**Kick-off: robotic disc duplicator tower**

We make disc-copying equipment and sell it through dealers. Their customers are studios, churches and small publishers who copy CDs and DVDs in short runs. They want to load blanks, start a job and walk away. We need a desktop duplicator that feeds its own discs.

**What it must do**
- Copy onto 60 blanks from one loading, with three writers. Finished copies must not mix with blanks.
- Work alone from a stored master, or take one from a computer over USB.
- Handle standard discs: 120 mm across, 1.2 mm thick, 15 mm hole, 16 g.
- Use standard 5.25-inch half-height SATA writers: face 148.6 × 43 mm, 170 mm deep, tray stroke 133 mm.

**Limits**
- Closed: at most 240 mm wide, 460 mm deep and 400 mm high, without the mains lead. In use: at most 700 mm deep.
- At most 13 kg without discs, since one person carries it.
- Units stand side by side, so discs go in and out at the front.
- Supply: 230 V, 250 W, through a standard C14 inlet. Any metal case must be earthed.
- Office use, up to 35 °C.

**Rough handling**
- A 30 N pull on whatever the operator opens, and a 10 N fingertip push on whatever guides the discs, must do no damage.
- A power cut must not drop a disc.

**Service**
- Dealers replace writers and power supplies with hand tools. They must not have to drill anything out.

**Business**
- 1,500 a year.
- It is a middle-priced product. Cost matters, but a machine that jams overnight costs us the dealer. Tooling must pay back at this volume.

Processes and suppliers are open.

---

## Where 60 discs can go

Sixty blanks make a stack of 60 × 1.2 = 72 mm and weigh 60 × 16 g = 0.96 kg. Copies need a second bin of the same size.

| Layout | Size at the limits | Verdict |
|---|---|---|
| Bins beside the writers | 148.6 + 120 = 269 mm wide | over 240 |
| Fixed bins in front | 2 × 122 + 3 walls of 2 for the bins + 170 writer + 35 for plugs = 455 mm deep | 5 mm under 460 at best, and blanks gather dust |
| Bins in a drawer under the writers | 216 wide, 412 deep closed | chosen |

An open tray puts its disc 66 mm in front of the case. The open drawer puts the blank bin's centre on the same vertical line. One powered lift then serves all three trays and the bin.

## A second bin without a second motor

A sideways axis could carry copies to their bin, but it adds a motor, a slide and moving cables. A hinged ramp between the bins does the same with two mouldings. The operator swings it over the blanks, where it rests at 30°. A rising blank lifts it, and it falls back. A copy dropped on it slides forward into the outer bin if friction stays below tan 30° = 0.58.

## A grip that outlasts the power

A suction cup needs a pump and lets go in a power cut. I grip the hole instead. A pointed acetal nose enters it and a sprung finger pushes the disc onto two lugs.

- **Force:** the spring gives 1.2 + 0.6 × (21.9 − 16.5) = 4.4 N. At the toe this is 4.4 × 8/11.7 = 3.0 N, against a disc weight of 0.16 N.
- **One disc only:** the toe grips 0.7 mm below the seat, 0.5 mm above the next disc.
- **Release:** a solenoid needs 4.4 × 8/16 = 2.2 N plus friction. It is rated 5 N at 3.3 mm, the gap at the start of its stroke. Hot and on low voltage I estimate 3.6 N, still to be tested.
- **Centring:** the top blank can lie 2.8 mm off. The nose gathers 4.7 mm, which leaves 1.9 mm for play in the slides.

Two feelers in the arm report a held disc and an open tray.

## Lift and swept arm

The lift travels 257 mm. At the bottom its seat reaches the bin's deck, 1.2 mm below the top of the last blank.

A screw of 2 mm lead would hold the arm without current, but 200 mm/s would need 6,000 rpm. A 20-tooth GT2 pulley moves 40 mm a turn and needs 300 rpm. I take the belt, but then only motor current holds the arm; that stays open in the check below.

| | Needed | Available |
|---|---|---|
| Lift | about 0.3 kg = 3 N; bush friction of 0.1 at the nose's offset about doubles it | 20 × 0.5/0.84 = 12 N rated, 26 N at a stall (0.17 N·m of the NEMA 17's 0.28), as the driver limits the motor's 0.84 A to 0.5 A |
| Guide rod, 8 mm | 26 N × 137 mm from belt to nose = 3.6 N·m; below 75 MPa even on one rod | stainless 303, 190 MPa |
| Arm base, 2.5 mm | 26 × 94 / (23 × 2.5²/6) = 102 MPa at its holes | S355 |

The rods stand one behind the other beside the writers, so the front plate needs only a 16 mm slot. The arm sweeps 25° from the slot to the trays' middle line. Two dowels set its angle on the carriage.

## A drawer that travels almost its own length

The bins must come out 279 mm. In a single stage the drawer's rails, 275 mm long, would leave their guides entirely. Two stages share the travel: runners 159 mm, drawer 120 mm. One leaf spring clicks under the drawer both shut and fully open.

At a 30 N pull each side takes 15 N. The runner's 3 × 8 mm peg sees 15/24 = 0.6 MPa in shear. The M4 stop screw sees 15 × 12/3.04 = 59 MPa in bending.

## Pieces and how they are made

At 1,500 a year, flat and folded metal pieces are laser-cut or punched without their own tools. I pay for moulds only where one moulding replaces several pieces or has a shape that sheet can't give.

| Pieces | Material | Process and what it asks |
|---|---|---|
| Base, walls, posts, rails, guides | steel DC01, 1 mm | cut and folded, black zinc; tabs and lanced ledges locate parts before riveting |
| Shelf, panel plate, port plates | galvanised steel DX51D, 1 mm | laser-cut, folded where needed; no later coating |
| Drawer catch, finger spring | stainless 301, 304 | cut and bent; coiled |
| Cover | steel DC01, 0.8 mm | two folded pieces, spot-welded, because a brake can't close so deep a U; powder-coated |
| Front plate | aluminium 6061-T6, 6 mm | laser-cut, bevelled, powder-coated |
| Lift frame | steel DC01, 1.5 mm | folded, then rod seats reamed in one jig |
| Rods, axles | stainless 303 | turned; rods ground |
| Carriage | aluminium 6061-T6 | milled; bush and dowel seats reamed in one set-up |
| Arm base | S355, 2.5 mm | folded, dowel seats milled together |
| Drawer, ramp, its bracket, drawer front, arm cover, ribbon duct | ABS | moulded with draft |
| Nose, finger | acetal | moulded; low friction on the pins |
| Feelers | acetal, 2 mm | laser-cut |
| Runners | PA6-GF30 | moulded; stiff over 311 mm |
| Handle | aluminium 6063-T6 | extruded, sawn, anodised |
| Panel layers | PET, PC | die-cut |

The writers, hard disk, duplicator controller, display, supply, motor, belt, bushes and solenoid are bought.

## Power and the one moving cable

The rails carry 5 V × 6 A + 12 V × 7.7 A = 122 W, so a 250 W ATX supply has room to spare. It brings the C14 inlet, fuse and fan. The rocker switches the supply's control lead, so the supply itself stays live until it is unplugged.

Only the arm's six-core ribbon flexes, in a loop between two clips beside the cage. From the carriage a duct leads it past the motor shaft and the front rod.

## Building it and opening it again

1. Rivet guides, walls and rear wall to the base, and the shelf to the walls; slide in the disk and writers.
2. Build the lift on the bench. Put the endless belt over the raised idler, draw it down with 22 N and clamp it.
3. Stand the lift beside the cage; add the posts, panel and front plate.
4. Slide in the finished drawer and set its stop screws.
5. Fit the arm through the slot, then the supply and the cover.

For service, four rear screws free the cover. Each writer has four screws and leaves through the front. The supply has four, and an earth lead under one nut; it moves 19 mm forward and lifts out.

## Check against the brief

| Target | Verdict |
|---|---|
| 60 blanks, three writers, copies kept apart | met for capacity; a full copy stack ends 22 mm below the ramp's hinge, so the last copies may stop short: to be tested, and if they do, the hinge must rise, and with it the drawer's opening and all above it, for which the height limit leaves 44 mm |
| Stored master, USB | met: hard disk, controller, rear socket |
| 240 × 460 × 400 mm closed | met: 216 × 412 × 356, from arm to rocker |
| 700 mm deep in use | met: 621, from handle to rocker |
| 13 kg | met: 11.3 kg |
| Discs handled at the front | met |
| 250 W | met: 122 W on the rails, so under 250 W from the mains at any efficiency above 49%, which ATX supplies pass easily |
| Case earthed | stud on the rear wall; the bond to coated panels is to be tested. Powder insulates, so it is masked off the inside of the cover's rear flange round its screws, and off the front plate's back where it meets the posts |
| 35 °C | to be tested: writer cooling and the warm solenoid |
| 30 N pull | met: 59 MPa in the stop screws, where even class 4.6 yields only at 240 MPa |
| 10 N push | to be tested: I estimate that a ramp prong sinks 5 mm at up to 20 MPa. The hollow roots of the 85 mm bin posts see only 10 × 85/257 = 3.3 MPa, where ABS stands about 40 |
| Power cut | met for the grip; the arm may sink with its disc. Before release the motor's detent and the bush friction must be set against the arm's 3 N; if they don't hold it, the lift needs a brake, which isn't in the model |
| Service without drilling | met |
| Standard discs and writers | met: the nose is 14.7 mm in a 15 mm hole; three writer faces take 131 of the opening's 132 mm |
| Overnight runs without a jam | to be tested |
| Middle price, tooling payback | not costed: nine moulds and the handle's die must be quoted and set against 1,500 a year |

Other trade-offs:
- There is no emergency stop; only the rocker at the rear cuts the drives. This isn't settled: the front needs a stop switch or the arm a guard, unless a risk assessment shows otherwise. At the motor's full 0.84 A a stalled lift could press with 0.28/0.00637 = 44 N before it skips. Hands reach under the pointed nose, so the motor's driver is limited to 0.84 × 26/44 = 0.5 A, which stalls the lift at the 26 N it is sized for. What that does to a finger has to be measured.
- The lift has no encoder. A home switch resets its count.
- The keys lie under a flat film. A fingertip finds them by wells only 0.25 mm deep.

design.py (build123d, millimetres) builds the pieces and their assembly, and ends with product, the parts list, where each made piece names the folder of its shop programs. Its other words: bodies: what moves as one, the first standing still; joins: how the copies of a body hold; joints: a tree, each at 0 in the pose drawn; after: joints that move first; holds_by: the pair that keeps a setting, or hand, or load; lifts_off: kept on by its weight, or free to be pulled out; stops: copies that meet at the end of a range; loops: pins that close a linkage; couples: gears, screws, belts and cables; followers: pushed along until they touch; springs: their two ends; cables: drawn only; order: each copy with the way it comes from, and how far; show: about six seconds of the product at work; comes_out: pulls right out; along: threaded on before the wire is fixed; bends: pressed aside as the other moves; in_place: wound, tied or threaded where it sits; yearly: how many are made in a year; spec: the ratings, loads, sizes and flows of such a product; drives: what moves each axis; tools: tool points with their payload; tolerances: datums, sizes and fits that matter, by piece. Part 1 of 4:

FILE: design.py
"""Robotic disc duplicator tower: three writers, a lifting picker arm and a drawer with two bins and a ramp."""
import math

from build123d import *


# Case. Origin: on the table, under the middle of the front face
WIDTH, DEPTH, HEIGHT = 216, 320, 356
UNDERSIDE = 7  # the cover's returns pass 1.2 under the base
PLATE_T, PLATE_BEVEL = 6, 2.5
BAY_X, BAY_W = 13, 150  # middle line of writers, drawer and picker
DRAWER_OPENING_TOP = 126
SLOT_X, SLOT_W, SLOT_Z = -76, 16, (40, 339)
POST_X, PLATE_SCREW_Z = 94, (41, 180, 319)
PLATE_SCREW_HEAD, PLATE_SINK = 9.3, 10.4  # ISO 2009 M5, and its countersink to ISO 15065
COVER_T, COVER_FLANGE, COVER_RETURN, COVER_LAP = 0.8, 20, 6, 13
COVER_SCREWS = [(x, z) for x in (-96, 96) for z in (44, 311)]
COVER_HOOK_Y, COVER_HOOK_L, COVER_HOOK_ANGLE = (19, 35, 47), 290, 10  # tip, bend and end
COVER_COAT, COVER_PLAY = 0.1, 0.5  # room for its powder, and at each side for its folds
SKID_Z = HEIGHT - COVER_T - COVER_COAT  # the cover lies by its weight on the walls, at this height
REAR_HALF, REAR_TOP_HALF = 103, 93  # the cover's hooks and its lap slide past the rear wall
SHEET, THICK_SHEET = 1, 1.5
FLOOR_Z = 9
FLOOR = FLOOR_Z + SHEET
INNER_X = WIDTH / 2 - COVER_T - COVER_PLAY  # outside of the chassis, under the cover
REAR_Y = DEPTH - COVER_T - SHEET  # inside of the rear wall
FLANGE = 15
FOOT_Y, FOOT_D, FOOT_WEB = (14, 293), 15, 2.2
POST_TOP, POST_INNER, POST_FLANGE, POST_TAB, POST_TAB_Y = 350, 88.5, 20, 44, (FOOT_Y[0], 36)
M3_CLEAR, M4_CLEAR, M5_CLEAR, UNC6_CLEAR, RIVET_HOLE = 3.4, 4.5, 5.5, 4, 3.3
CLINCH = {3: (4.2, 6.3, 1.5), 4: (5.4, 7.9, 2), 5: (6.4, 8.7, 2)}  # shank, body, height
CLINCH_HOLE, WIDE_STANDOFF = CLINCH[3][0], 5.4
TAP_DRILL, TAP_RUN_OUT = {3: 2.5, 4: 3.3}, 2

# Cage
CAGE = 73.1  # half the room between the walls
WALL_TOP = 335
WALL_FLOOR_RIVETS = {-1: (112, 205, 298), 1: (60, 165, 270)}
WALL_REAR_RIVETS, REAR_FLOOR_RIVETS = (50, 165), (-22, 22)
RIVET_IN = 8.5  # rivet line, from the back of a flange
WALL_WINDOW, WALL_WINDOW_R = (235, 180, 100, 80), 3  # middle y and z, length, height
WALL_TABS, WALL_REAR_TAB, TAB_L, TAB_PLAY = {-1: (25, 90), 1: (25, 300)}, 190, 10, 0.2  # they stand in slots of the base and the rear wall
WALL_SKIDS, SKID_LEAD = {-1: [(180, 196)], 1: [(50, 64), (147, 300)]}, (10, 3)  # from and to; each has a ramp for the cover's front edge
MOTOR_NOTCH_Y, SUPPLY_NOTCH_Y = 79, WALL_SKIDS[-1][0][1]
WALL_PADS = ((MOTOR_NOTCH_Y, 96), (129, 137))  # the panel lies on them; they are punched with the skids
LEDGE_Y, LEDGE_W, LEDGE_L = (22, 150), 12, 7  # lanced tabs that carry the writers and the shelf
SHELF_Z, SHELF_Y, SHELF_RIVETS, SHELF_RIVET_Z = 287, (10, 192), (45, 180), 294
BOARD_T, BOARD_STANDOFF = 1.6, 8
ROBOT_BOARD, ROBOT_BOARD_AT = (90, 64), (30, 48)
CONTROLLER, CONTROLLER_AT = (130, 90), (BAY_X, 145)
BOARD_HOLE_IN = 4.5
ROBOT_PLUGS = {"arm": (-26, 25), "home": (-10, 25), "link": (3, 25), "drawer": (16, 25), "power": (29, 25), "motor": (-39, 0)}

# Writers: 5.25 inch half-height form factor, SFF-8551
WRITER_Z, WRITER_PITCH = (174, 218, 262), 44
WRITER_W, WRITER_H, WRITER_REAR = 146, 41.3, 170
BEZEL_W, BEZEL_H, BEZEL_T = 148.6, 43, 5
WRITER_HOLE_Y, WRITER_HOLE_Z = (52.4, 131.6), 10 - WRITER_H / 2
TRAY_FRONT, TRAY_FRONT_Z = (135, 19), 8.3
TRAY_W, TRAY_Z, TRAY_SEAT, TRAY_REAR, TRAY_STROKE = 133, (1, 12), 9, 160, 133
EJECT_AT, LAMP_AT, PIN_HOLE_AT = (55, -12.5), (36, -13), (-51, -4.6)
DISC_D, DISC_HOLE, DISC_T, BLANKS = 120, 15, 1.2, 60  # ECMA-267

# Hard disk: 3.5 inch form factor, SFF-8301
DISK_W, DISK_L, DISK_H, DISK_Y, DISK_Z = 101.6, 147, 26.1, 23, 126.8
DISK_HOLE_Y, DISK_HOLE_Z = (DISK_Y + DISK_L - 130.1, DISK_Y + DISK_L - 28.5), DISK_Z + 6.35
DISK_THREAD, DISK_PLAY, DISK_LIP = 3.8, 0.2, 6
DISK_RAIL_L, DISK_RAIL_TOP, DISK_RAIL_RIVETS, DISK_RAIL_RIVET_Z = 124, 150, 70, 142.5
DISK_RAIL_Y = sum(DISK_HOLE_Y) / 2

# Rear: ATX PS3 supply face and its hole pattern
SUPPLY, SUPPLY_AT = (150, 100, 86), (4.5, 282)
SUPPLY_HOLES = [(69, 37), (-69, 37), (69, -27), (-45, -37)]
SUPPLY_FAN, SUPPLY_INLET = (21.5, 0), (-43, -12)
SUPPLY_DRAW = 19  # unscrewed and drawn forward so far, it lifts out past the rear wall's top flange
ROCKER_AT, ROCKER_CUT = (-48, 206), (13, 19.2)
PORT_X, PORT_Z, PORT_SLOT, PORT_PLATE, PORT_RIVETS = 19.5, (220, 193), (72, 15), (94, 22), 82
USB_X, USB_SCREWS = 13, 29
EARTH_AT, STUD_D, TAG_T = (-84, 225), 4, 0.8

# Top panel
PANEL_Y, PANEL_WINDOW = 101.5, (150, 57)
PANEL_L, OVERLAY_T, FILM_T, RIM_T = 72, 0.25, 0.125, 0.75  # the overlay and the rim with their adhesive
RIM_GAP = 0.6  # the rim stays so far under the skids, less 0.05 of adhesive under the film
PANEL_TOP = SKID_Z - RIM_GAP - RIM_T - FILM_T - OVERLAY_T
PANEL_LEG_Y, PANEL_SCREW_Y, PANEL_SCREW_Z = (99, 127), (106, 120), 328
LCD_X, LCD_VIEW, LCD_BEZEL, LCD_BOARD, LCD_HOLES = -12, (82, 18), (94, 24.5, 9.5), (116, 37), (108, 29)
KEY_D, KEY_ROW, KEY_ROW_Y, KEY_CROSS, KEY_STEP = 7.5, (-40.5, -25, -9.5, 10.5), -17.5, (51, -2), 9
KEYS = [(x, KEY_ROW_Y) for x in KEY_ROW] + [(KEY_CROSS[0] + KEY_STEP * i, KEY_CROSS[1] + KEY_STEP * j) for i, j in ((-1, 0), (1, 0), (0, -1), (0, 1))]
KEY_BOARD_HOLES = [(-52, -22), (0.5, -22), (66, -22), (66, 18)]
OVERLAY, KEY_HOLE = (158, PANEL_L), 9.5  # the film is free inside KEY_HOLE; with its 1.6 N switch a key takes 2.3 to 3.6 N
KEY_STANDOFF, KEY_SWITCH_H, LCD_STANDOFF, KEY_PLUG = 6, 4.3, 12, (54, 17)
LCD_POSTS = [(LCD_X + i * LCD_HOLES[0] / 2, j * LCD_HOLES[1] / 2) for i in (-1, 1) for j in (-1, 1)]

LIFT_RANGE = (-249, 8)
BELT_X, BELT_Y, IDLER_Z, MOTOR_Z = -80, 41, 24, 324
BELT_W, BELT_PITCH, PULLEY_TEETH = 6, 2, 20
BELT_BACK, BELT_LAND, BELT_TOOTH = 0.38, 0.25, [(0.28, 0.68), (0.66, 0)]  # GT2
PULLEY_R = PULLEY_TEETH * BELT_PITCH / (2 * math.pi)
ROD_Y, ROD_D, ROD_L, ROD_THREAD = (19, 63), 7.96, 342, 11
ROD_HOLE, ROD_CHAMFER, ROD_SPIGOT, ROD_FOOT_HOLE = 8, 0.5, (5.98, 1.3, 0.3), 6  # the spigot: diameter, length, chamfer
WALL_STANDOFF = 4
MOTOR_X = BAY_X - CAGE - WALL_STANDOFF  # the motor's face, on the web of the lift frame
LIFT_WEB_X = MOTOR_X - THICK_SHEET
LIFT_Y, LIFT_FLOOR_SCREWS, LIFT_WALL_SCREWS = (9, 99), (BELT_Y, 86), [(91, 100), (91, 316)]
MOTOR_S, MOTOR_L, MOTOR_HOLES, MOTOR_PILOT, MOTOR_SHAFT = 42.3, 34, 31, 22, 24  # NEMA 17
IDLER_SLIDE = (-1.5, 6)  # down to tighten the belt, up to let it over the flanges
IDLER_W, AXLE_D, CLIP_GROOVE, CLIP_T, AXLE_THREAD, AXLE_CHAMFER = 8.5, 4.96, 4, 0.7, 6, 0.3
BUFFER_D, BUFFER_BORE, BUFFER_L = 14, 7, 22
BUSH_D, BUSH_L, BUSH_LEAD = 10, 12, 0.4
CARRIAGE_T, CARRIAGE_Z, CARRIAGE_H, CARRIAGE_WAIST, CARRIAGE_STEP = 14, 277, 42, 29, 6
CARRIAGE_Y, CARRIAGE_NOTCH, CARRIAGE_R = (12, 71), (29, 53), 3.5
BELT_WAY, BELT_WAY_DEEP = (BELT_Y - PULLEY_R - BELT_BACK - 0.05, 52), 9.5
TONGUE_Y, TONGUE_H, TONGUE_SCREWS, TONGUE_DOWELS = -28, 12, (-18, -7), (-24.5, 4.5)
ARM_DOWEL_D, ARM_DOWEL_L = 3, 8  # ISO 8734
ARM_DOWEL_DRILL, ARM_DOWEL_SEAT, ARM_DOWEL_DEEP, ARM_DOWEL_HOLE = 2.8, 2.97, 6.5, 3.03  # pressed into the carriage; the front one is a slip fit in the arm
ARM_DOWEL_SLOT = (3.65, 3.05)  # the rear one stands in a slot that points at the front one, so their pitch may be 0.3 off
FLAG_Y, FLAG_T, FLAG_TOP, FLAG_UNDER = 83, 2, 336, 32
CLAMP_L, CLAMP_Z, CLAMP_SCREW_Y, CLAMP_SCREWS = 21, 294, 42.5, 11
GATE_SCREWS, GATE_EAR = 19, 3  # slotted optical switch
P_CLIP_FOOT, P_CLIP_LOOP = 2, (7, 2.55)  # the loop's middle: from the screw, and over the seat; it grips the taped ribbon
CARRIAGE_CLIP, WALL_CLIP, CLIP_STANDOFF = (76, 314), (150, 190), 22  # the two ends of the ribbon's loop
BUNDLE_D = 3  # the ribbon, rolled up
DUCT_WAY, DUCT_BEND = [(-18, 64), (-18, 33), (0, 1), (0, -18)], 12  # from the slot's middle: round the motor's shaft and the front rod, into the arm
DUCT_Z, DUCT_WALL, DUCT_GROOVE, DUCT_DEEP = CARRIAGE_Z + CARRIAGE_H + 0.3, 1.5, 3.2, 4
DUCT_FOOT, DUCT_WELL, DUCT_TAB = 2, 6.2, (8, 4.5)  # the tab: its width, and its reach under the clip's screw
DUCT_TIES, CABLE_TIE = [(DUCT_WAY[0][0], 60), (DUCT_WAY[-1][0], -15)], (2.5, 1)
EDGE_GUARD_Y, LEAD_X, LEAD_CLIP_Y, LEAD_CLIP_Z = (140, 178), BAY_X + 8, (70, 170, 280), 100

# Arm. Its frame: origin on the picker's axis in the arm's underside, x toward the tip
PICKER_Y, ARM_Z, ARM_SWEEP = -66, 293, 25
ARM_BASE_T, ARM_TAIL_HALF, ARM_TAIL_Y = 2.5, 6, 8.3
TONGUE_SEAT = ARM_Z + ARM_BASE_T - CARRIAGE_Z
ARM_HALF, ARM_TIP, ARM_ROOT_HALF, ARM_ROOT_Y = 17, (14.5, 21.5), 10, -3
ARM_HIGH, ARM_LOW, ARM_STEP, ARM_CROWN, ARM_WALL = 39.5, 34, (-48, -43), 59, 2
ARM_BOSSES, BOSS_D, BOSS_PILOT = [(-95, -9), (9, 9.5)], 5.8, 2.3
SEAT, NOSE_TIP, NOSE_D, NOSE_SHOULDER, NOSE_FLANGE = -7, -13.5, 14.7, 18, 2
NOSE_POINT, NOSE_POINT_R = 2.5, 3.5  # the cone's end and its rounding: it gathers a disc that lies 4.7 off its axis
NOSE_NECK, NOSE_PAD = 13, (24, 7)  # the pad lengthens the shoulder, so that a disc can't tilt
LUG_DEEP, LUG_ANGLE, LUG_GAP = 1.6, 35, 10.8  # two lugs swell from the neck to this depth, too steeply to hold a disc by friction
NOSE_SCREWS = [(7.2, -9.8), (-7.2, 9.8)]
NOSE_SLOT, NOSE_CHEEK, NOSE_CHEEK_END = (-9.6, 8, 2.5), 3.2, 0.5  # from, to, width; the slot's two ends stop the finger
LEVER_T = 2
FINGER_PIVOT, FINGER_LINK, FINGER_EYE, PIN_D, PIN_L = (-6, 4), (-3, 20), (-4.8, 12), 2, 6
FINGER_SWING = 10.1
FINGER_OUT_STOP, FINGER_IN_STOP = [(-9.55, SEAT + 2), (-9.55, SEAT + 1.2)], [(5.6, SEAT - 0.4), (6.25, SEAT + 0.2), (6.4, SEAT + 1)]
FINGER_TOE = [(-8.55, SEAT + 0.5), (-8.75, SEAT - 0.5), (-7.85, SEAT - 0.8)]  # it grips 0.7 under the seat, 0.5 over the next disc; drawn in, it stands 0.65 inside the crest
FINGER_HEEL = [(2, SEAT - 5.4), (4.9, SEAT - 3.45), (5.1, SEAT - 2.35)]  # letting go, it pushes the disc off the lugs
SOLENOID_X, SOLENOID, SOLENOID_AXIS, SOLENOID_HOLES, SOLENOID_STROKE = -28.8, (30, 20, 18), 9.9, 15, 2.8
SOLENOID_YOKE, SOLENOID_COIL_R, POLE_X = 1.5, 7.9, -7.5
PLUNGER_D, PLUNGER_TIP, PLUNGER_CONE = 7, 3, 45  # the cone's whole angle; a slender one pulls hardest at the start
POLE_GAP = 0.5  # left with the finger on its stop, so that the solenoid's play on its screws doesn't shorten the stroke
ARM_WEB_Y, ARM_WEB_X, ARM_WEB_TOP = SOLENOID_AXIS, (-60, -13.5), 27
HOOK_X, HOOK_HOLE, HOOK_WEB, EYE_WEB, SPRING_D, SPRING_WIRE = 14.5, 2, 1.6, 1.2, 4.2, 0.5  # each of the spring's loops goes round a web beside a hole
HOOK_SPOT = (HOOK_WEB / 2 + HOOK_HOLE / 2, FINGER_EYE[1])
LOOP_R = (SPRING_D - SPRING_WIRE) / 2
SPRING_X = (FINGER_EYE[0] + HOOK_HOLE / 2 - LOOP_R + math.sqrt((SPRING_D / 2 - SPRING_WIRE) ** 2 - (LEVER_T / 2) ** 2),  # the ends of the loops, in the wire's middle
            HOOK_X + ARM_BASE_T + LOOP_R - math.sqrt((SPRING_D / 2 - SPRING_WIRE) ** 2 - (HOOK_WEB / 2) ** 2))
FEELER_PIVOT, JOURNAL = (-52, 11), 2.4
DISC_FEELER_Y, TRAY_FEELER_Y = -10, ARM_WEB_Y - JOURNAL / 2
DISC_FEELER_X, TRAY_FEELER_X, TRAY_CAM_X = -15.5, -89, -75.5
ARM_STANDOFF, ARM_BOARD_HOLES = 4, [(-62, -1.5), (-32, -1.5)]
ARM_BOARD_TOP = ARM_STANDOFF + BOARD_T
ARM_PLUGS = {"lift": (-78.2, -6.3), "solenoid": (-70.5, -9)}
ARM_GATES = [(-25, DISC_FEELER_Y), (-70, TRAY_FEELER_Y)]

# Drawer. Its frame: origin on the table under the middle of the inner bin
RUNNER_TRAVEL, DRAWER_TRAVEL = 159, 120
BIN_Y = PICKER_Y + RUNNER_TRAVEL + DRAWER_TRAVEL
WALL, DRAFT = 2.2, 1
SLOPE, SHUT_OFF = math.tan(math.radians(DRAFT)), math.tan(math.radians(4))
DRAWER_HALF, DRAWER_Z, DRAWER_FRONT_Y, DRAWER_REAR = 64, 14, -203, 74
TAIL_HALF, TAIL_Y, TAIL_Z = 34, 100, 27
DECK, OUTER_FLOOR, OUTER_Y, BIN_R = 37, 24.5, -141.5, 61.5
DIVIDER_Y, DIVIDER_TOP, HORN_R = (-114, -62), 87, 26
FRONT_BLOCK, FRONT_BLOCK_TOP = (30, -170), 44
FRONT_STEP, FRONT_STEP_TOP = (32, 41.5), 48  # a raised pad beside each front post
POST_R, POST_TIP = (7.6, 6.1), 122  # 85 over the deck: 60 discs of 1.4
POST_CLEAR, POST_ANGLES, POST_LEAN = 61, (52.5, -45.5), 0.7  # their tips lean inward, so that the side toward the discs has half a degree of draft: the top blank lies 2.8 off at most
FRONT_POST, FRONT_POST_TIP = (49.5, -190.5), 118
RAIL_H, RAIL_PROUD = 14, 3
RAIL_Z = DRAWER_Z + RAIL_H / 2
RUNNER_Y, RUNNER_H, RUNNER_X, RUNNER_WEB, RUNNER_PEG = 7.2, 19.6, (64.3, 71.8), (67.3, 69.3), (18, 21)
RUNNER_RIBS = (15, 80, 158, 236)  # from the front end
STRAP_W, STRAP_WAIST, STRAP_Z = 10, 6, 11.4
STRAP_RIVET_Y = RUNNER_Y + STRAP_W / 2
TIE_Y, TIE_T, TIE_RIVETS, TIE_Z, TIE_ARCH = BIN_Y + TAIL_Y, 2, (295, 305), (16, 28, DECK), 30
GUIDE_Y = TIE_Y - RUNNER_TRAVEL - 2  # the middle of the guides, where the stop screws stand
GUIDE_L, GUIDE_IN, GUIDE_RIVET_X, GUIDE_RIVETS = 288, (49, 66), 56, 125
CATCH_X, CATCH_Y, CATCH_T, CATCH_W, CATCH_SCREWS, CAM_LEAD, CAM_Z = -15, 22, 0.8, 12, (66, 75), 4.6, 17.3
SENSOR_X = 15
FRONT_W, FRONT_H, FRONT_T, FRONT_FIELD, FRONT_FIELD_Z = 149, 118, 5, (117, 88), 67
FRONT_PEG_X, HANDLE_SCREW_X, HANDLE_Z = 50, 30, 19
FRONT_RIB_X, FRONT_RIB_T = (38, FRONT_PEG_X, 60), 1.3
HANDLE_L, HANDLE_OUT, HANDLE_ROOT, HANDLE_THREAD = 80, 18, 13, 9
BRACKET_HALF, BRACKET_Y, BRACKET_TOP, BRACKET_STEP, BRACKET_SCREWS = 70.2, (-88, -78.5, -62), 112, 94, (45, -70.5)
HINGE_Y, HINGE_Z, EAR_TOP, EAR_FOOT = -77, 119, 124.5, 107
REST_Y = (HINGE_Y + 10.5, HINGE_Y + 14)  # the ramp leans on its rails, so that a push on a prong doesn't bend its waist
DOWEL_D, DOWEL_L, DOWEL_FLATS, EAR_HOLE, RAMP_KEY = 5, 3.2, 3.6, 5.3, 50  # the dowels' flats pass the ears' slots only with the ramp raised by RAMP_KEY
RAMP_HALF, RAMP_L, RAMP_BACK, RAMP_RAIL_TOP, RAMP_RAIL, RAMP_SLOPE = 66.5, 97, -4.7, 5.5, 3.4, 30
RAMP_T, RAMP_HEEL, RAMP_BAND, RAMP_DISH, RAMP_U, RAMP_U_AT = 2.8, -2.5, 23.5, 0.8, 49.5, 66
RAMP_CHEEK_Y, RAMP_CHEEK_TOP = (-7, 14, 40), 9.5  # the rails are taller at the hinge
PRONG = [(RAMP_U, 82), (56.5, 92.5), (63, RAMP_L - 0.5)]  # the arm passes 1.5 behind the left one, and a dropped disc lands 5 behind its middle
NOTCH_R, NOTCH_DEEP = 60, 5

UP, DOWN, LEFT, RIGHT, FORE, AFT = (0, 0, 1), (0, 0, -1), (-1, 0, 0), (1, 0, 0), (0, -1, 0), (0, 1, 0)
SIDES, HANDS = (-1, 1), {-1: "left", 1: "right"}
ON_BASE = (Align.CENTER, Align.CENTER, Align.MIN)
ARM = Location((BAY_X, PICKER_Y, ARM_Z), (0, 0, -ARM_SWEEP))
DRAWER = Location((BAY_X, BIN_Y, 0))
PANEL = Location((BAY_X, PANEL_Y, PANEL_TOP))


def level(z):
    """Sketch plane with x and y."""
    return Plane.XY.offset(z)


def side(x):
    """Sketch plane with y and z."""
    return Plane.YZ.offset(x)


def front(y):
    """Sketch plane with x and z; it faces forward."""
    return Plane.XZ.offset(-y)


def span(a0, a1, b0, b1, r=0, mode=Mode.ADD):
    """A rectangle between two pairs of limits, in the open sketch."""
    with Locations(((a0 + a1) / 2, (b0 + b1) / 2)):
        if r:
            RectangleRounded(abs(a1 - a0), abs(b1 - b0), r, mode=mode)
        else:
            Rectangle(abs(a1 - a0), abs(b1 - b0), mode=mode)


def block(x0, x1, y0, y1, z0, z1, mode=Mode.ADD):
    """A box between three pairs of limits, in the open part."""
    with Locations(((x0 + x1) / 2, (y0 + y1) / 2, (z0 + z1) / 2)):
        Box(abs(x1 - x0), abs(y1 - y0), abs(z1 - z0), mode=mode)


def outline(*points, mode=Mode.ADD):
    """A polygon in the open sketch, whichever way round its corners are given."""
    turn = sum(a[0] * b[1] - a[1] * b[0] for a, b in zip(points, points[1:] + points[:1]))
    Polygon(*(points if turn > 0 else points[::-1]), align=None, mode=mode)


def pierce(plane, d, points, reach=2):
    """Round holes that reach so far to both sides of the plane, in the open part."""
    with Locations(*[plane.location * Pos(*p) for p in points]):
        Cylinder(d / 2, 2 * reach, mode=Mode.SUBTRACT)


def blind_thread(plane, d, points, depth):
    """Tapped holes into the plane's +z side, each with the drill's run-out under it, in the open part."""
    with Locations(*[plane.location * Pos(*p) for p in points]):
        Cylinder(d / 2, depth, align=ON_BASE, mode=Mode.SUBTRACT)
        Cylinder(TAP_DRILL[d] / 2, depth + TAP_RUN_OUT, align=ON_BASE, mode=Mode.SUBTRACT)


def folded(plane, points, t=SHEET, r=None):
    """Section of folded sheet along a mid-line, with bends of inside radius r (one thickness if left out)."""
    line = [Vector(p) for p in points]
    normals = [Vector(a.Y - b.Y, b.X - a.X).normalized() for a, b in zip(line, line[1:])]
    shifts = [normals[0], *((m + n) / (1 + m.dot(n)) for m, n in zip(normals, normals[1:])), normals[-1]]
    faces = {s: [p + v * (s * t / 2) for p, v in zip(line, shifts)] for s in SIDES}
    with BuildSketch() as section:
        outline(*[(p.X, p.Y) for p in faces[-1] + faces[1][::-1]])
        for k, (m, n) in enumerate(zip(normals, normals[1:]), 1):
            inside = 1 if m.cross(n).Z > 0 else -1
            fillet(section.vertices().sort_by_distance(faces[inside][k])[0], r or t)
            fillet(section.vertices().sort_by_distance(faces[-inside][k])[0], (r or t) + t)
    return plane * section.sketch


def fold(plane, start, end, points, t=SHEET, r=None):
    """Adds that section to the open part from start to end; plane is level, side or front."""
    way = (plane(end).origin - plane(start).origin).normalized()
    extrude(folded(plane(start), points, t, r), amount=abs(end - start), dir=way)


def in_arm(x, y):
    """A place on the table's plan, in the arm's frame."""
    p = (ARM.inverse() * Pos(x, y, ARM_Z)).position
    return p.X, p.Y


def grid(at, size, inset=BOARD_HOLE_IN):
    """The four corner holes of a board."""
    return [(at[0] + i * (size[0] / 2 - inset), at[1] + j * (size[1] / 2 - inset)) for i in SIDES for j in SIDES]


# ---------------------------------------------------------------- Case
PLATE_SCREWS = [(s * POST_X, z) for s in SIDES for z in PLATE_SCREW_Z]
GUIDE_RIVET_SPOTS = [(BAY_X + s * GUIDE_RIVET_X, GUIDE_Y + k * GUIDE_RIVETS) for s in SIDES for k in SIDES]
FLOOR_RIVET_SPOTS = {s: [(BAY_X + s * (CAGE + RIVET_IN), y) for y in WALL_FLOOR_RIVETS[s]] for s in SIDES}
WALL_X = {s: BAY_X + s * (CAGE + SHEET / 2) for s in SIDES}
REAR_FLOOR_SPOTS = [(BAY_X + x, REAR_Y + SHEET - RIVET_IN) for x in REAR_FLOOR_RIVETS]
REAR_RIVET_SPOTS = [(BAY_X + s * (CAGE + SHEET - RIVET_IN), z) for s in SIDES for z in WALL_REAR_RIVETS]
PORT_RIVET_SPOTS = [(PORT_X + s * PORT_RIVETS / 2, z) for z in PORT_Z for s in SIDES]
CATCH_SPOTS = [(BAY_X + CATCH_X, y) for y in CATCH_SCREWS]
SENSOR_SPOTS = [(BAY_X + SENSOR_X + s * GATE_SCREWS / 2, CATCH_Y) for s in SIDES]
STOP_SPOTS = [(BAY_X + s * GUIDE_RIVET_X, GUIDE_Y) for s in SIDES]
SUPPLY_SPOTS = [(SUPPLY_AT[0] + x, SUPPLY_AT[1] + z) for x, z in SUPPLY_HOLES]
WRITER_SPOTS = [(y, z + WRITER_HOLE_Z) for z in WRITER_Z for y in WRITER_HOLE_Y]
SHELF_RIVET_SPOTS = [(y, SHELF_RIVET_Z) for y in SHELF_RIVETS]
RAIL_RIVET_SPOTS = [(DISK_RAIL_Y + s * DISK_RAIL_RIVETS / 2, DISK_RAIL_RIVET_Z) for s in SIDES]
LEDGE_SPOTS = [(y, z - SHEET / 2) for z in (*(z - WRITER_H / 2 for z in WRITER_Z), SHELF_Z) for y in LEDGE_Y]
BOARD_SPOTS = grid(ROBOT_BOARD_AT, ROBOT_BOARD) + grid(CONTROLLER_AT, CONTROLLER)
MOTOR_SPOTS = [(BELT_Y + i * MOTOR_HOLES / 2, MOTOR_Z + j * MOTOR_HOLES / 2) for i in SIDES for j in SIDES]
LIFT_FLOOR_SPOTS = [(SLOT_X, y) for y in LIFT_FLOOR_SCREWS]
HOME_SPOTS = [(SLOT_X, FLAG_Y + s * GATE_SCREWS / 2) for s in SIDES]


def make_front_plate():
    with BuildPart() as plate:
        with BuildSketch(front(PLATE_T)):
            span(-WIDTH / 2, WIDTH / 2, UNDERSIDE, HEIGHT)
        extrude(amount=PLATE_T)
        chamfer(plate.faces().sort_by(Axis.Y)[0].edges().sort_by(Axis.Z)[1:], PLATE_BEVEL)
        with BuildSketch(front(PLATE_T)):
            span(SLOT_X - SLOT_W / 2, SLOT_X + SLOT_W / 2, *SLOT_Z, r=1)
            span(BAY_X - BAY_W / 2, BAY_X + BAY_W / 2, WRITER_Z[0] - WRITER_PITCH / 2, WRITER_Z[-1] + WRITER_PITCH / 2, r=0.6)
            span(BAY_X - BAY_W / 2, BAY_X + BAY_W / 2, 0, DRAWER_OPENING_TOP, r=0.6)
        extrude(amount=PLATE_T, mode=Mode.SUBTRACT)
        with Locations(*[front(0).location * Pos(*p) for p in PLATE_SCREWS]):
            CounterSinkHole(M5_CLEAR / 2, PLATE_SINK / 2, PLATE_T + 1, 90)
    return plate.part


def cover_half(s, top_edge):
    """One side of the cover with its return and its rear flange; from the side's upper corner the sheet runs on to top_edge."""
    t = COVER_T
    x, low, rear = s * (WIDTH - t) / 2, UNDERSIDE + t / 2, DEPTH - t / 2
    root, lap = s * (WIDTH / 2 - 2.5), s * (WIDTH / 2 - COVER_FLANGE)
    with BuildPart() as half:
        fold(front, PLATE_T, DEPTH - 2 * t, [(s * (WIDTH / 2 - COVER_RETURN), low), (x, low), (x, top_edge[1]), top_edge], t)
        fold(level, UNDERSIDE + 3, HEIGHT - 3, [(x, DEPTH - COVER_FLANGE), (x, rear), (root, rear)], t)
        with BuildSketch(front(DEPTH)):  # mitred
            outline((root, UNDERSIDE + 3), (lap, UNDERSIDE + 3), (lap, HEIGHT - COVER_FLANGE - 0.5), (root, HEIGHT - 3))
        extrude(amount=t)
        pierce(front(DEPTH), M4_CLEAR - 0.5, [p for p in COVER_SCREWS if s * p[0] > 0])
    return half.part


def make_cover():  # the top and the left side; a brake can't close so deep a U, so the right side is spot-welded on
    t, end = COVER_T, WIDTH / 2 - 3
    top, rear = HEIGHT - t / 2, DEPTH - t / 2
    with BuildPart() as cover:
        add(cover_half(-1, (WIDTH / 2 - t, top)))
        fold(side, -end, end, [(DEPTH - COVER_FLANGE, top), (rear, top), (rear, HEIGHT - COVER_FLANGE)], t)
        with BuildSketch(front(DEPTH)):
            for s in SIDES:
                outline((s * end, HEIGHT - 2.5), (s * (WIDTH / 2 - COVER_FLANGE - 0.5), HEIGHT - COVER_FLANGE), (s * end, HEIGHT - COVER_FLANGE))
        extrude(amount=t, mode=Mode.SUBTRACT)
        with BuildSketch(level(HEIGHT)):
            with Locations((BAY_X, PANEL_Y)):
                RectangleRounded(*PANEL_WINDOW, 1)
        extrude(amount=-t, mode=Mode.SUBTRACT)
    return cover.part


def make_cover_side():  # its top flange lies under the cover's edge
    return cover_half(1, (WIDTH / 2 - COVER_LAP, HEIGHT - 1.5 * COVER_T))


def make_cover_hook():  # slides behind a front post's flange, and draws the cover's side against it; origin: on the inside of the cover
    (tip, bend, end), x = COVER_HOOK_Y, -COVER_T / 2
    with BuildPart() as hook:
        fold(level, -COVER_HOOK_L / 2, COVER_HOOK_L / 2, [(x, end), (x, bend), (x - (bend - tip) * math.tan(math.radians(COVER_HOOK_ANGLE)), tip)], COVER_T)
    return hook.part


def make_base():
    x, z = INNER_X - SHEET / 2, FLOOR_Z + SHEET / 2
    with BuildPart() as base:
        block(2 * SHEET - INNER_X, INNER_X - 2 * SHEET, PLATE_T, REAR_Y + SHEET, FLOOR_Z, FLOOR)
        fold(front, POST_TAB + 6, REAR_Y - FLANGE - 2, [(-x, FLOOR_Z + FLANGE), (-x, z), (x, z), (x, FLOOR_Z + FLANGE)])
        with BuildSketch(level(FLOOR_Z)):
            with Locations(*[(WALL_X[s], y) for s in SIDES for y in WALL_TABS[s]]):
                Rectangle(SHEET + TAB_PLAY, TAB_L + TAB_PLAY)
        extrude(amount=SHEET, mode=Mode.SUBTRACT)
        pierce(level(z), RIVET_HOLE, GUIDE_RIVET_SPOTS + FLOOR_RIVET_SPOTS[-1] + FLOOR_RIVET_SPOTS[1] + REAR_FLOOR_SPOTS)
        pierce(level(z), M3_CLEAR, [(s * POST_X, y) for s in SIDES for y in POST_TAB_Y] + LIFT_FLOOR_SPOTS)
        pierce(level(z), CLINCH_HOLE, [(s * POST_X, FOOT_Y[1]) for s in SIDES] + CATCH_SPOTS + SENSOR_SPOTS)
        pierce(level(z), M4_CLEAR, STOP_SPOTS)
        pierce(level(z), 10, [(SLOT_X, y) for y in ROD_Y])  # room for the heads of the rod screws
    return base.part


def make_rear_wall():
    x, y, low, top = REAR_HALF - SHEET / 2, REAR_Y + SHEET / 2, FLOOR + SHEET / 2, SKID_Z - SHEET / 2
    lip = REAR_Y + SHEET - FLANGE
    with BuildPart() as wall:
        block(2 * SHEET - REAR_HALF, REAR_HALF - 2 * SHEET, REAR_Y, REAR_Y + SHEET, FLOOR + 2 * SHEET, top - 1.5 * SHEET)
        fold(level, FLOOR + 5, top - 5, [(-x, lip), (-x, y), (x, y), (x, lip)])
        fold(side, -REAR_TOP_HALF, REAR_TOP_HALF, [(y, top - FLANGE), (y, top), (lip, top)])
        fold(side, BAY_X - GUIDE_IN[0] + 2, BAY_X + GUIDE_IN[0] - 2, [(y, low + FLANGE), (y, low), (lip, low)])
        with BuildSketch(front(REAR_Y + SHEET)) as cuts:
            with Locations((SUPPLY_AT[0] - 2, SUPPLY_AT[1])):
                Rectangle(136, 65)
                chamfer(cuts.vertices(), 13)
            with Locations((SUPPLY_AT[0] + SUPPLY_FAN[0], SUPPLY_AT[1] + SUPPLY_FAN[1])):
                Circle(39)
            with Locations(*[(PORT_X, z) for z in PORT_Z]):
                RectangleRounded(*PORT_SLOT, 1.5)
            with Locations(ROCKER_AT):
                Rectangle(*ROCKER_CUT)
            with Locations(*[(WALL_X[s], WALL_REAR_TAB) for s in SIDES]):
                Rectangle(SHEET + TAB_PLAY, TAB_L + TAB_PLAY)
        extrude(amount=SHEET, mode=Mode.SUBTRACT)
        pierce(front(y), UNC6_CLEAR, SUPPLY_SPOTS)
        pierce(front(y), RIVET_HOLE, REAR_RIVET_SPOTS + PORT_RIVET_SPOTS)
        pierce(front(y), CLINCH_HOLE, COVER_SCREWS)
        pierce(front(y), STUD_D, [EARTH_AT])
        pierce(level(low), RIVET_HOLE, REAR_FLOOR_SPOTS)
    return wall.part


def cage_wall(s):
    """A side of the cage, from the floor to the cover; s is -1 on the left."""
    x, low, rear = WALL_X[s], FLOOR + SHEET / 2, REAR_Y - SHEET / 2
    z0, y1 = FLOOR + 2 * SHEET, REAR_Y - 2 * SHEET
    reach = FLANGE - SHEET / 2
    with BuildPart() as wall:
        with BuildSketch(side(x)):
            span(PLATE_T, y1, z0, WALL_TOP)
            for fore, aft in WALL_SKIDS[s]:
                outline((fore, WALL_TOP), (fore, SKID_Z), (aft - SKID_LEAD[0], SKID_Z), (aft, SKID_Z - SKID_LEAD[1]), (aft, WALL_TOP))
            for fore, aft in WALL_PADS:
                span(fore, aft, WALL_TOP, PANEL_TOP - SHEET)
            span(BEZEL_T, PLATE_T, WRITER_Z[0] - WRITER_H / 2, WRITER_Z[-1] + WRITER_H / 2)  # stops the writers' bezels
            for y in WALL_TABS[s]:
                span(y - TAB_L / 2, y + TAB_L / 2, FLOOR_Z, z0)
            span(y1, REAR_Y + SHEET, WALL_REAR_TAB - TAB_L / 2, WALL_REAR_TAB + TAB_L / 2)
            if s < 0:  # notches for the motor and the supply
                span(0, MOTOR_NOTCH_Y, SHELF_Z + 13, HEIGHT, mode=Mode.SUBTRACT)
                span(SUPPLY_NOTCH_Y, DEPTH, SUPPLY_AT[1] - SUPPLY[2] / 2, HEIGHT, mode=Mode.SUBTRACT)
            with Locations(WALL_WINDOW[:2]):
                RectangleRounded(*WALL_WINDOW[2:], WALL_WINDOW_R, mode=Mode.SUBTRACT)
            for y, z in LEDGE_SPOTS:
                span(y - LEDGE_W / 2, y + LEDGE_W / 2, z - SHEET / 2, z + LEDGE_L, mode=Mode.SUBTRACT)
        extrude(amount=SHEET / 2, both=True)
        for y, z in LEDGE_SPOTS:
            with BuildSketch(front(y)) as ledge:
                span(x + s * SHEET / 2, x - s * LEDGE_L, z - SHEET / 2, z + SHEET / 2)
                fillet(ledge.vertices().sort_by_distance((x + s * SHEET, z + SHEET))[0], SHEET / 2)
            extrude(amount=LEDGE_W / 2, both=True)
        fold(front, WALL_FLOOR_RIVETS[s][0] - 10, WALL_FLOOR_RIVETS[s][-1] + 10, [(x, z0 + FLANGE), (x, low), (x + s * reach, low)])
        fold(level, WALL_REAR_RIVETS[0] - 10, WALL_REAR_RIVETS[1] + 10, [(x, y1 - FLANGE), (x, rear), (x - s * reach, rear)])
        if s > 0:  # ties the top of the right post
            fold(front, PLATE_T + 3, POST_TAB, [(x, WALL_TOP - FLANGE), (x, POST_TOP + SHEET / 2), (INNER_X - 4, POST_TOP + SHEET / 2)])
            pierce(level(POST_TOP), M3_CLEAR, [(POST_X, y) for y in POST_TAB_Y])
        else:
            pierce(side(x), WIDE_STANDOFF, LIFT_WALL_SCREWS)
            pierce(side(x), CLINCH_HOLE, [WALL_CLIP])
            pierce(side(x), 8, [(BELT_Y, IDLER_Z)])  # for the key that tightens the belt
        pierce(side(x), M3_CLEAR + 0.4, WRITER_SPOTS)
        pierce(side(x), 8, [(y, DISK_HOLE_Z) for y in DISK_HOLE_Y])  # for the driver
        pierce(side(x), RIVET_HOLE, SHELF_RIVET_SPOTS + RAIL_RIVET_SPOTS)
        pierce(side(x), CLINCH_HOLE, [(y, PANEL_SCREW_Z) for y in PANEL_SCREW_Y])
        pierce(level(low), RIVET_HOLE, FLOOR_RIVET_SPOTS[s])
        pierce(front(rear), RIVET_HOLE, [p for p in REAR_RIVET_SPOTS if s * (p[0] - BAY_X) > 0])
    return wall.part


def make_left_wall():
    return cage_wall(-1)


def make_right_wall():
    return cage_wall(1)


def make_front_post():  # origin: on the middle screw's axis, in the back of the plate
    half, t = (POST_TOP - FLOOR - SHEET) / 2, SHEET / 2
    inner, outer, tab = POST_INNER - POST_X, INNER_X - POST_X - t, POST_TAB - PLATE_T
    with BuildPart() as post:
        fold(side, inner, outer - 3, [(tab, -half), (t, -half), (t, half), (tab, half)])
        fold(level, 3 - half, half - 3, [(inner, t), (outer, t), (outer, POST_FLANGE)])
        pierce(front(t), CLINCH[5][0], [(0, z - PLATE_SCREW_Z[1]) for z in PLATE_SCREW_Z])
        for z in (-half, half):
            pierce(level(z), CLINCH_HOLE, [(0, y - PLATE_T) for y in POST_TAB_Y])
    return post.part


def make_shelf():
    a, b, z = BAY_X - CAGE + SHEET / 2, BAY_X + CAGE - SHEET / 2, SHELF_Z + SHEET / 2
    with BuildPart() as shelf:
        fold(front, *SHELF_Y, [(a, SHELF_Z + 12), (a, z), (b, z), (b, SHELF_Z + 12)])
        pierce(level(z), CLINCH_HOLE, BOARD_SPOTS)
        for x in (a, b):
            pierce(side(x), RIVET_HOLE, SHELF_RIVET_SPOTS)
    return shelf.part


def make_disk_rail():  # origin: under the middle of the hard disk's screw holes
    inner, outer, lip, top = DISK_W / 2 + DISK_PLAY + SHEET / 2, CAGE - SHEET / 2, DISK_Z - SHEET / 2, DISK_RAIL_TOP - SHEET / 2
    with BuildPart() as rail:
        fold(front, -DISK_RAIL_L / 2, DISK_RAIL_L / 2, [(inner - DISK_LIP, lip), (inner, lip), (inner, top), (outer, top), (outer, DISK_HOLE_Z + 4.5)])
        pierce(side(inner), UNC6_CLEAR, [(y - DISK_RAIL_Y, DISK_HOLE_Z) for y in DISK_HOLE_Y])
        pierce(side(outer), RIVET_HOLE, [(s * DISK_RAIL_RIVETS / 2, DISK_RAIL_RIVET_Z) for s in SIDES])
    return rail.part


def port_plate(usb):
    with BuildPart() as plate:
        with BuildSketch():
            RectangleRounded(*PORT_PLATE, 2)
            with GridLocations(PORT_RIVETS, 0, 2, 1):
                Circle(RIVET_HOLE / 2, mode=Mode.SUBTRACT)
            if usb:
                with Locations((USB_X, 0)):
                    RectangleRounded(13, 12, 0.6, mode=Mode.SUBTRACT)  # passes a USB type B plug
                    with GridLocations(USB_SCREWS, 0, 2, 1):
                        Circle(M3_CLEAR / 2, mode=Mode.SUBTRACT)
        extrude(amount=SHEET)
    return plate.part


def make_usb_bracket():
    return port_plate(True)


def make_blank_plate():
    return port_plate(False)


# ---------------------------------------------------------------- Top panel, about the middle of its top face
def make_panel_plate():  # lies on the walls' pads; its two legs only hold it there
    x, low = CAGE + 1.5 * SHEET, PANEL_SCREW_Z - PANEL_TOP - 6
    fore, aft = (y - PANEL_Y for y in PANEL_LEG_Y)
    with BuildPart() as plate:
        with BuildSketch():
            RectangleRounded(*OVERLAY, 2)
            for s in SIDES:  # reliefs for the bends
                span(s * (CAGE - SHEET), s * OVERLAY[0], fore - SHEET, aft + SHEET, mode=Mode.SUBTRACT)
        extrude(amount=-SHEET)
        fold(front, fore, aft, [(-x, low), (-x, -SHEET / 2), (x, -SHEET / 2), (x, low)])
        with BuildSketch():
            with Locations((LCD_X, 0)):
                RectangleRounded(LCD_VIEW[0] + 1, LCD_VIEW[1] + 1, 1)
        extrude(amount=-SHEET, mode=Mode.SUBTRACT)
        pierce(level(0), KEY_HOLE, KEYS)
        pierce(level(0), CLINCH_HOLE, KEY_BOARD_HOLES + LCD_POSTS)
        for s in SIDES:
            pierce(side(s * x), M3_CLEAR + 0.4, [(y - PANEL_Y, PANEL_SCREW_Z - PANEL_TOP) for y in PANEL_SCREW_Y])
    return plate.part


def make_overlay():  # the grey ground, open for the display and the keys; a fingertip finds each key by its shallow well
    with BuildPart() as overlay:
        with BuildSketch():
            RectangleRounded(*OVERLAY, 2)
            with Locations((LCD_X, 0)):
                RectangleRounded(*LCD_VIEW, 1, mode=Mode.SUBTRACT)
            with Locations(*KEYS):
                Circle(KEY_HOLE / 2, mode=Mode.SUBTRACT)
        extrude(amount=OVERLAY_T)
    return overlay.part


def make_overlay_film():  # closed and clear, under the overlay; it lies on the key caps. A film thin enough to press can't be formed into pillows here, so it is flat
    with BuildPart() as film:
        with BuildSketch():
            RectangleRounded(*OVERLAY, 2)
        extrude(amount=FILM_T)
    return film.part


def make_panel_rim():  # narrows the gap round the cover's window, and keeps the sliding cover off the keys
    with BuildPart() as rim:
        with BuildSketch():
            RectangleRounded(*OVERLAY, 2)
            RectangleRounded(*PANEL_WINDOW, 1, mode=Mode.SUBTRACT)
        extrude(amount=RIM_T)
    return rim.part


def make_key_board():
    (left, fore), (right, aft) = KEY_BOARD_HOLES[0], KEY_BOARD_HOLES[-1]
    edge = BOARD_HOLE_IN
    inner_x, inner_y = LCD_X + LCD_BEZEL[0] / 2 + 1, -LCD_BEZEL[1] / 2 - 0.7
    with BuildPart() as board:
        with BuildSketch() as shape:
            outline((left - edge, fore - edge), (right + edge, fore - edge), (right + edge, aft + edge), (inner_x, aft + edge), (inner_x, inner_y), (left - edge, inner_y))
            fillet(shape.vertices(), 1)
        extrude(amount=BOARD_T)
        pierce(level(0), 3.2, KEY_BOARD_HOLES)
        pierce(level(0), 5.3, LCD_POSTS[2:])  # the display's standoffs pass through
    return board.part


def make_robot_board():
    with BuildPart() as board:
        with BuildSketch():
            RectangleRounded(*ROBOT_BOARD, 2)
        extrude(amount=BOARD_T)
        pierce(level(0), 3.2, grid((0, 0), ROBOT_BOARD))
    return board.part


# ---------------------------------------------------------------- Lift
def make_lift_frame():
    t = THICK_SHEET
    x, low, top = MOTOR_X - t / 2, FLOOR + t / 2, POST_TOP + t / 2
    with BuildPart() as frame:
        fold(front, *LIFT_Y, [(SLOT_X - 10, low), (x, low), (x, top), (4 - INNER_X, top)], t)
        with BuildSketch(side(x)):  # the idler's axle slides down to tighten the belt
            with Locations((BELT_Y, IDLER_Z + sum(IDLER_SLIDE) / 2)):
                SlotCenterToCenter(IDLER_SLIDE[1] - IDLER_SLIDE[0], M3_CLEAR, rotation=90)
        extrude(amount=t, both=True, mode=Mode.SUBTRACT)
        pierce(side(x), MOTOR_PILOT + 0.2, [(BELT_Y, MOTOR_Z)])
        pierce(side(x), M3_CLEAR, MOTOR_SPOTS)
        pierce(side(x), M3_CLEAR + 0.4, LIFT_WALL_SCREWS)
        pierce(side(x), 9, [p for p in WRITER_SPOTS if p[0] < LIFT_Y[1]] + [(DISK_HOLE_Y[0], DISK_HOLE_Z)])  # for the driver
        pierce(level(low), ROD_FOOT_HOLE, [(SLOT_X, y) for y in ROD_Y])
        pierce(level(low), CLINCH_HOLE, LIFT_FLOOR_SPOTS)
        pierce(level(top), ROD_HOLE, [(SLOT_X, y) for y in ROD_Y])
        pierce(level(top), CLINCH_HOLE, HOME_SPOTS)
        pierce(level(top), M3_CLEAR + 0.4, [(-POST_X, y) for y in POST_TAB_Y])
    return frame.part


def make_guide_rod():  # origin: in the shoulder that it stands on; its spigot locates it in the lift frame
    d, length, lead = ROD_SPIGOT
    with BuildPart() as rod:
        Cylinder(ROD_D / 2, ROD_L, align=ON_BASE)
        chamfer(rod.edges().group_by(Axis.Z)[-1], ROD_CHAMFER)
        chamfer(rod.edges().group_by(Axis.Z)[0], lead)
        with BuildSketch():
            Circle(d / 2)
        extrude(amount=-length)
        chamfer(rod.edges().group_by(Axis.Z)[0], lead)
        blind_thread(level(-length), 4, [(0, 0)], ROD_THREAD)
    return rod.part


def make_buffer():  # stretched over the rod
    with BuildPart() as buffer:
        with BuildSketch():
            Circle(BUFFER_D / 2)
            Circle(BUFFER_BORE / 2, mode=Mode.SUBTRACT)
        extrude(amount=BUFFER_L)
    return buffer.part


def carriage_outline():
    """Side view of the carriage as y, z and corner radius; z = 0 is its underside."""
    (fore, aft), (a, b), r = CARRIAGE_Y, CARRIAGE_NOTCH, CARRIAGE_R
    seat, flag = TONGUE_SEAT, FLAG_TOP - CARRIAGE_Z
    return [(fore, 0, 0), (a, 0, 0), (a, CARRIAGE_STEP, r), (aft, CARRIAGE_STEP, 0),  # the step clears the idler
            (aft, FLAG_UNDER, r), (FLAG_Y + FLAG_T / 2, FLAG_UNDER, 0), (FLAG_Y + FLAG_T / 2, flag, 0), (FLAG_Y - FLAG_T / 2, flag, 0),
            (FLAG_Y - FLAG_T / 2, CARRIAGE_H, r), (b, CARRIAGE_H, 0), (b, CARRIAGE_WAIST, r), (a, CARRIAGE_WAIST, r), (a, CARRIAGE_H, 0), (fore, CARRIAGE_H, 0),
            (fore, seat + TONGUE_H, r), (TONGUE_Y, seat + TONGUE_H, 0), (TONGUE_Y, seat, 0), (fore, seat, r)]


CLAMP_SPOTS = [(CLAMP_SCREW_Y, CLAMP_Z + s * CLAMP_SCREWS / 2) for s in SIDES]
BORE_FEET = list(zip(ROD_Y, (0, CARRIAGE_STEP)))

def make_carriage():  # origin: under the middle of the slot, in the plane of the front face
    half = CARRIAGE_T / 2
    with BuildPart() as carriage:
        with BuildSketch(side(-half)) as profile:
            outline(*[p[:2] for p in carriage_outline()])
            for y, z, r in carriage_outline():
                if r:
                    fillet(profile.vertices().sort_by_distance((y, z))[0], r)
        extrude(amount=CARRIAGE_T)
        block(-half, BELT_WAY_DEEP - half, *BELT_WAY, 0, CARRIAGE_H, Mode.SUBTRACT)
        pierce(level(0), BUSH_D, [(0, y) for y in ROD_Y], CARRIAGE_H)
        with Locations(*[Plane((0, y, z), z_dir=DOWN) for y, z in BORE_FEET], *[Plane((0, y, CARRIAGE_H), z_dir=UP) for y in ROD_Y]):  # lead-in for the bushes
            CounterSinkHole(BUSH_D / 2, BUSH_D / 2 + BUSH_LEAD, 1, 90)
        pierce(side(0), 3, [(y, z - CARRIAGE_Z) for y, z in CLAMP_SPOTS + [CARRIAGE_CLIP]], half)
        pierce(level(TONGUE_SEAT), 3, [(0, y) for y in TONGUE_SCREWS], TONGUE_H)
        with Locations(*[(0, y, TONGUE_SEAT) for y in TONGUE_DOWELS]):
            Cylinder(ARM_DOWEL_SEAT / 2, ARM_DOWEL_DEEP, align=ON_BASE, mode=Mode.SUBTRACT)
            Cylinder(ARM_DOWEL_DRILL / 2, ARM_DOWEL_DEEP + 0.7, align=ON_BASE, mode=Mode.SUBTRACT)
    return carriage.part


def make_belt_clamp():  # a comb that lies in the belt's teeth; origin: on the floor of the belt way
    y = BELT_Y - PULLEY_R + BELT_LAND + 0.1 + SHEET / 2
    teeth = int(CLAMP_L // BELT_PITCH) - 1
    with BuildPart() as clamp:
        fold(level, -CLAMP_L / 2, CLAMP_L / 2, [(-SHEET / 2, CLAMP_SCREW_Y + 3.5), (-SHEET / 2, y), (-BELT_WAY_DEEP - 0.5, y)])
        with BuildSketch(front(y)):
            with Locations((-BELT_WAY_DEEP - 3.2, 0)), GridLocations(0, BELT_PITCH, 1, teeth):
                Rectangle(2 * BELT_WAY_DEEP, 1.2)
        extrude(amount=SHEET, both=True, mode=Mode.SUBTRACT)
        pierce(side(0), M3_CLEAR, [(y, z - CLAMP_Z) for y, z in CLAMP_SPOTS])
    return clamp.part


def duct_run(foot, head):
    """A bar along the duct's way and a little past its ends; foot and head are its half width and its height, below and above."""
    (x0, y0), *bends, (x1, y1) = DUCT_WAY
    with BuildPart() as run:
        with BuildLine() as way:
            FilletPolyline((x0, y0 + 1), *bends, (x1, y1 - 1), radius=DUCT_BEND)
        with BuildSketch(front(y0 + 1)):
            outline(*[(x0 + s * half, z) for s in SIDES for half, z in [foot, head][::s]])
        sweep(path=way.wire())
    return run.part


def make_ribbon_duct():  # carries the ribbon past the lift's drive; origin: under the middle of the slot, on its parting face
    (x, y), half, top = DUCT_WAY[0], DUCT_GROOVE / 2 + DUCT_WALL, DUCT_WALL + DUCT_DEEP
    flank, (clip_y, clip_z), well = -CARRIAGE_T / 2, CARRIAGE_CLIP, (0, TONGUE_SCREWS[1])
    fore, aft = (clip_y + s * DUCT_TAB[0] / 2 for s in SIDES)
    screw, tongue = clip_z - DUCT_Z, CARRIAGE_Z + TONGUE_SEAT + TONGUE_H - DUCT_Z
    with BuildPart() as duct:
        add(duct_run((half, 0), (half - SLOPE * top, top)))
        drafted(2 * x, -x, DUCT_WAY[-1][1], y, 0, top, mode=Mode.INTERSECT)
        with BuildSketch():  # the web to the tab
            outline((x - half + 0.5, y - 1), (x + half - 0.5, y - 1), (flank, fore), (flank, aft), (flank - 2 * DUCT_FOOT, aft))
        extrude(amount=DUCT_WALL)
        drafted(flank - DUCT_FOOT, flank, fore, aft, 0, screw - DUCT_TAB[1], slope=SLOPE / 2)  # a fork under the P-clip
        with BuildSketch(side(flank)):
            with Locations((clip_y, screw)):
                Circle(M3_CLEAR / 2)
            outline(*[(clip_y + s * w / 2, z) for s in SIDES for w, z in [(M3_CLEAR, screw), (M3_CLEAR + 0.2, screw - DUCT_TAB[1])][::s]])
        extrude(amount=-DUCT_FOOT, mode=Mode.SUBTRACT)
        r = DUCT_WELL / 2 + DUCT_WALL + 0.2
        for way, reach in ((UP, top), (DOWN, -tongue)):  # a well down to the carriage's tongue, for the second screw
            with Locations(Plane((*well, 0), z_dir=way)):
                Cone(r, r - SLOPE * reach, reach, align=ON_BASE)
        with Locations((*well, tongue + DUCT_FOOT)):
            Cone(DUCT_WELL / 2, DUCT_WELL / 2 + 0.25, top - tongue - DUCT_FOOT, align=ON_BASE, mode=Mode.SUBTRACT)
        pierce(level(tongue), M3_CLEAR, [well], DUCT_FOOT + 1)
        add(duct_run((DUCT_GROOVE / 2, DUCT_WALL), (DUCT_GROOVE / 2 + SLOPE * DUCT_DEEP, top)), mode=Mode.SUBTRACT)
        for x, y in DUCT_TIES:  # notches, so that the ties bear on the ribbon
            drafted(x - half - 1, x + half + 1, y - CABLE_TIE[0] / 2 - 0.3, y + CABLE_TIE[0] / 2 + 0.3, top, DUCT_WALL + BUNDLE_D / 2, mode=Mode.SUBTRACT)
    return duct.part


def axle_profile(steps):
    """Radius and height along an axle of (diameter, length) steps that ends in a groove for an E-clip."""
    points, z = [], 0
    for d, length in [*steps, (CLIP_GROOVE, CLIP_T + 0.05), (AXLE_D, 1.2)]:
        points += [(d / 2, z), (d / 2, z := z + length)]
    return points[:-1] + [(AXLE_D / 2, z - AXLE_CHAMFER), (AXLE_D / 2 - AXLE_CHAMFER, z)]


IDLER_STEPS = [(9, LIFT_WEB_X - BELT_X - IDLER_W / 2), (AXLE_D, IDLER_W + 0.15)]
FEELER_STEPS = [(AXLE_D, JOURNAL), (8, ARM_WEB_Y - DISC_FEELER_Y - 1.5 * JOURNAL), (AXLE_D, JOURNAL)]


def axle(steps):
    profile = axle_profile(steps)
    with BuildPart() as part:
        with BuildSketch(Plane.XZ):
            outline((0, 0), *profile, (0, profile[-1][1]))
        revolve(axis=Axis.Z)
        blind_thread(level(0), 3, [(0, 0)], AXLE_THREAD)
    return part.part


def make_idler_axle():
    return axle(IDLER_STEPS)


def make_feeler_axle():
    return axle(FEELER_STEPS)


# ---------------------------------------------------------------- Arm, in its own frame
def arm_plan(inset, root_y):
    """Corners of the arm seen from above, so far inside its skin; the root ends at root_y."""
    half, sweep = ARM_HALF - inset, math.radians(ARM_SWEEP)
    rake = (ARM_TIP[1] - ARM_TIP[0]) / ARM_HALF
    tip = ARM_TIP[1] - inset * math.hypot(1, rake)
    left, right = SLOT_X - ARM_ROOT_HALF + inset, SLOT_X + ARM_ROOT_HALF - inset
    along = lambda x, y: ((x - BAY_X - y * math.sin(sweep)) / math.cos(sweep), y)
    return [in_arm(left, root_y), along(left, -half), (tip - rake * half, -half), (tip, 0), (tip - rake * half, half), along(right, half), in_arm(right, root_y)]


def arm_form(inset=0):
    """The arm's crowned and stepped body; with an inset, the room inside it, open below and at the root."""
    rows = [(-130, ARM_HIGH), (ARM_STEP[0] - 0.4 * inset, ARM_HIGH), (ARM_STEP[1] - 0.4 * inset, ARM_LOW), (30, ARM_LOW)]
    with BuildPart() as crown:
        for x, top in rows:
            with BuildSketch(side(x)):
                with Locations((0, top - ARM_CROWN)):
                    Circle(ARM_CROWN - inset)
                span(-40, 40, -2, top + 1, mode=Mode.INTERSECT)
        loft(ruled=True)
    with BuildPart() as form:
        with BuildSketch():
            outline(*arm_plan(inset, ARM_ROOT_Y + 1))
        extrude(amount=ARM_HIGH + 1, taper=DRAFT)
        add(crown.part, mode=Mode.INTERSECT)
        aft = Vector(in_arm(BAY_X, PICKER_Y + 1))
        split(bisect_by=Plane(in_arm(SLOT_X, ARM_ROOT_Y + inset / 4), z_dir=aft + (0, 0, 0.75 * SHUT_OFF)), keep=Keep.BOTTOM)
        if not inset:
            root = form.faces().sort_by(Axis((0, 0, 0), aft))[-1]
            fillet([e for e in form.edges() if e.center().Z > 1 and not any(e.is_same(k) for k in root.edges())], 1.2)
    return form.part


def make_arm_cover():
    with BuildPart() as cover:
        add(arm_form())
        add(arm_form(ARM_WALL), mode=Mode.SUBTRACT)
        for (x, y), top in zip(ARM_BOSSES, (ARM_HIGH, ARM_LOW)):
            with Locations((x, y, ARM_BASE_T)):
                Cone(BOSS_D / 2, BOSS_D / 2 + 0.3, top - ARM_BASE_T - 2, align=ON_BASE)
                Cone(BOSS_PILOT / 2, BOSS_PILOT / 2 - 0.15, 23, align=ON_BASE, mode=Mode.SUBTRACT)
    return cover.part


TONGUE_SPOTS = [in_arm(SLOT_X, y) for y in TONGUE_SCREWS]
DOWEL_SPOTS = [in_arm(SLOT_X, y) for y in TONGUE_DOWELS]
SOLENOID_SPOTS = [(SOLENOID_X + s * SOLENOID_HOLES / 2, FINGER_LINK[1]) for s in SIDES]
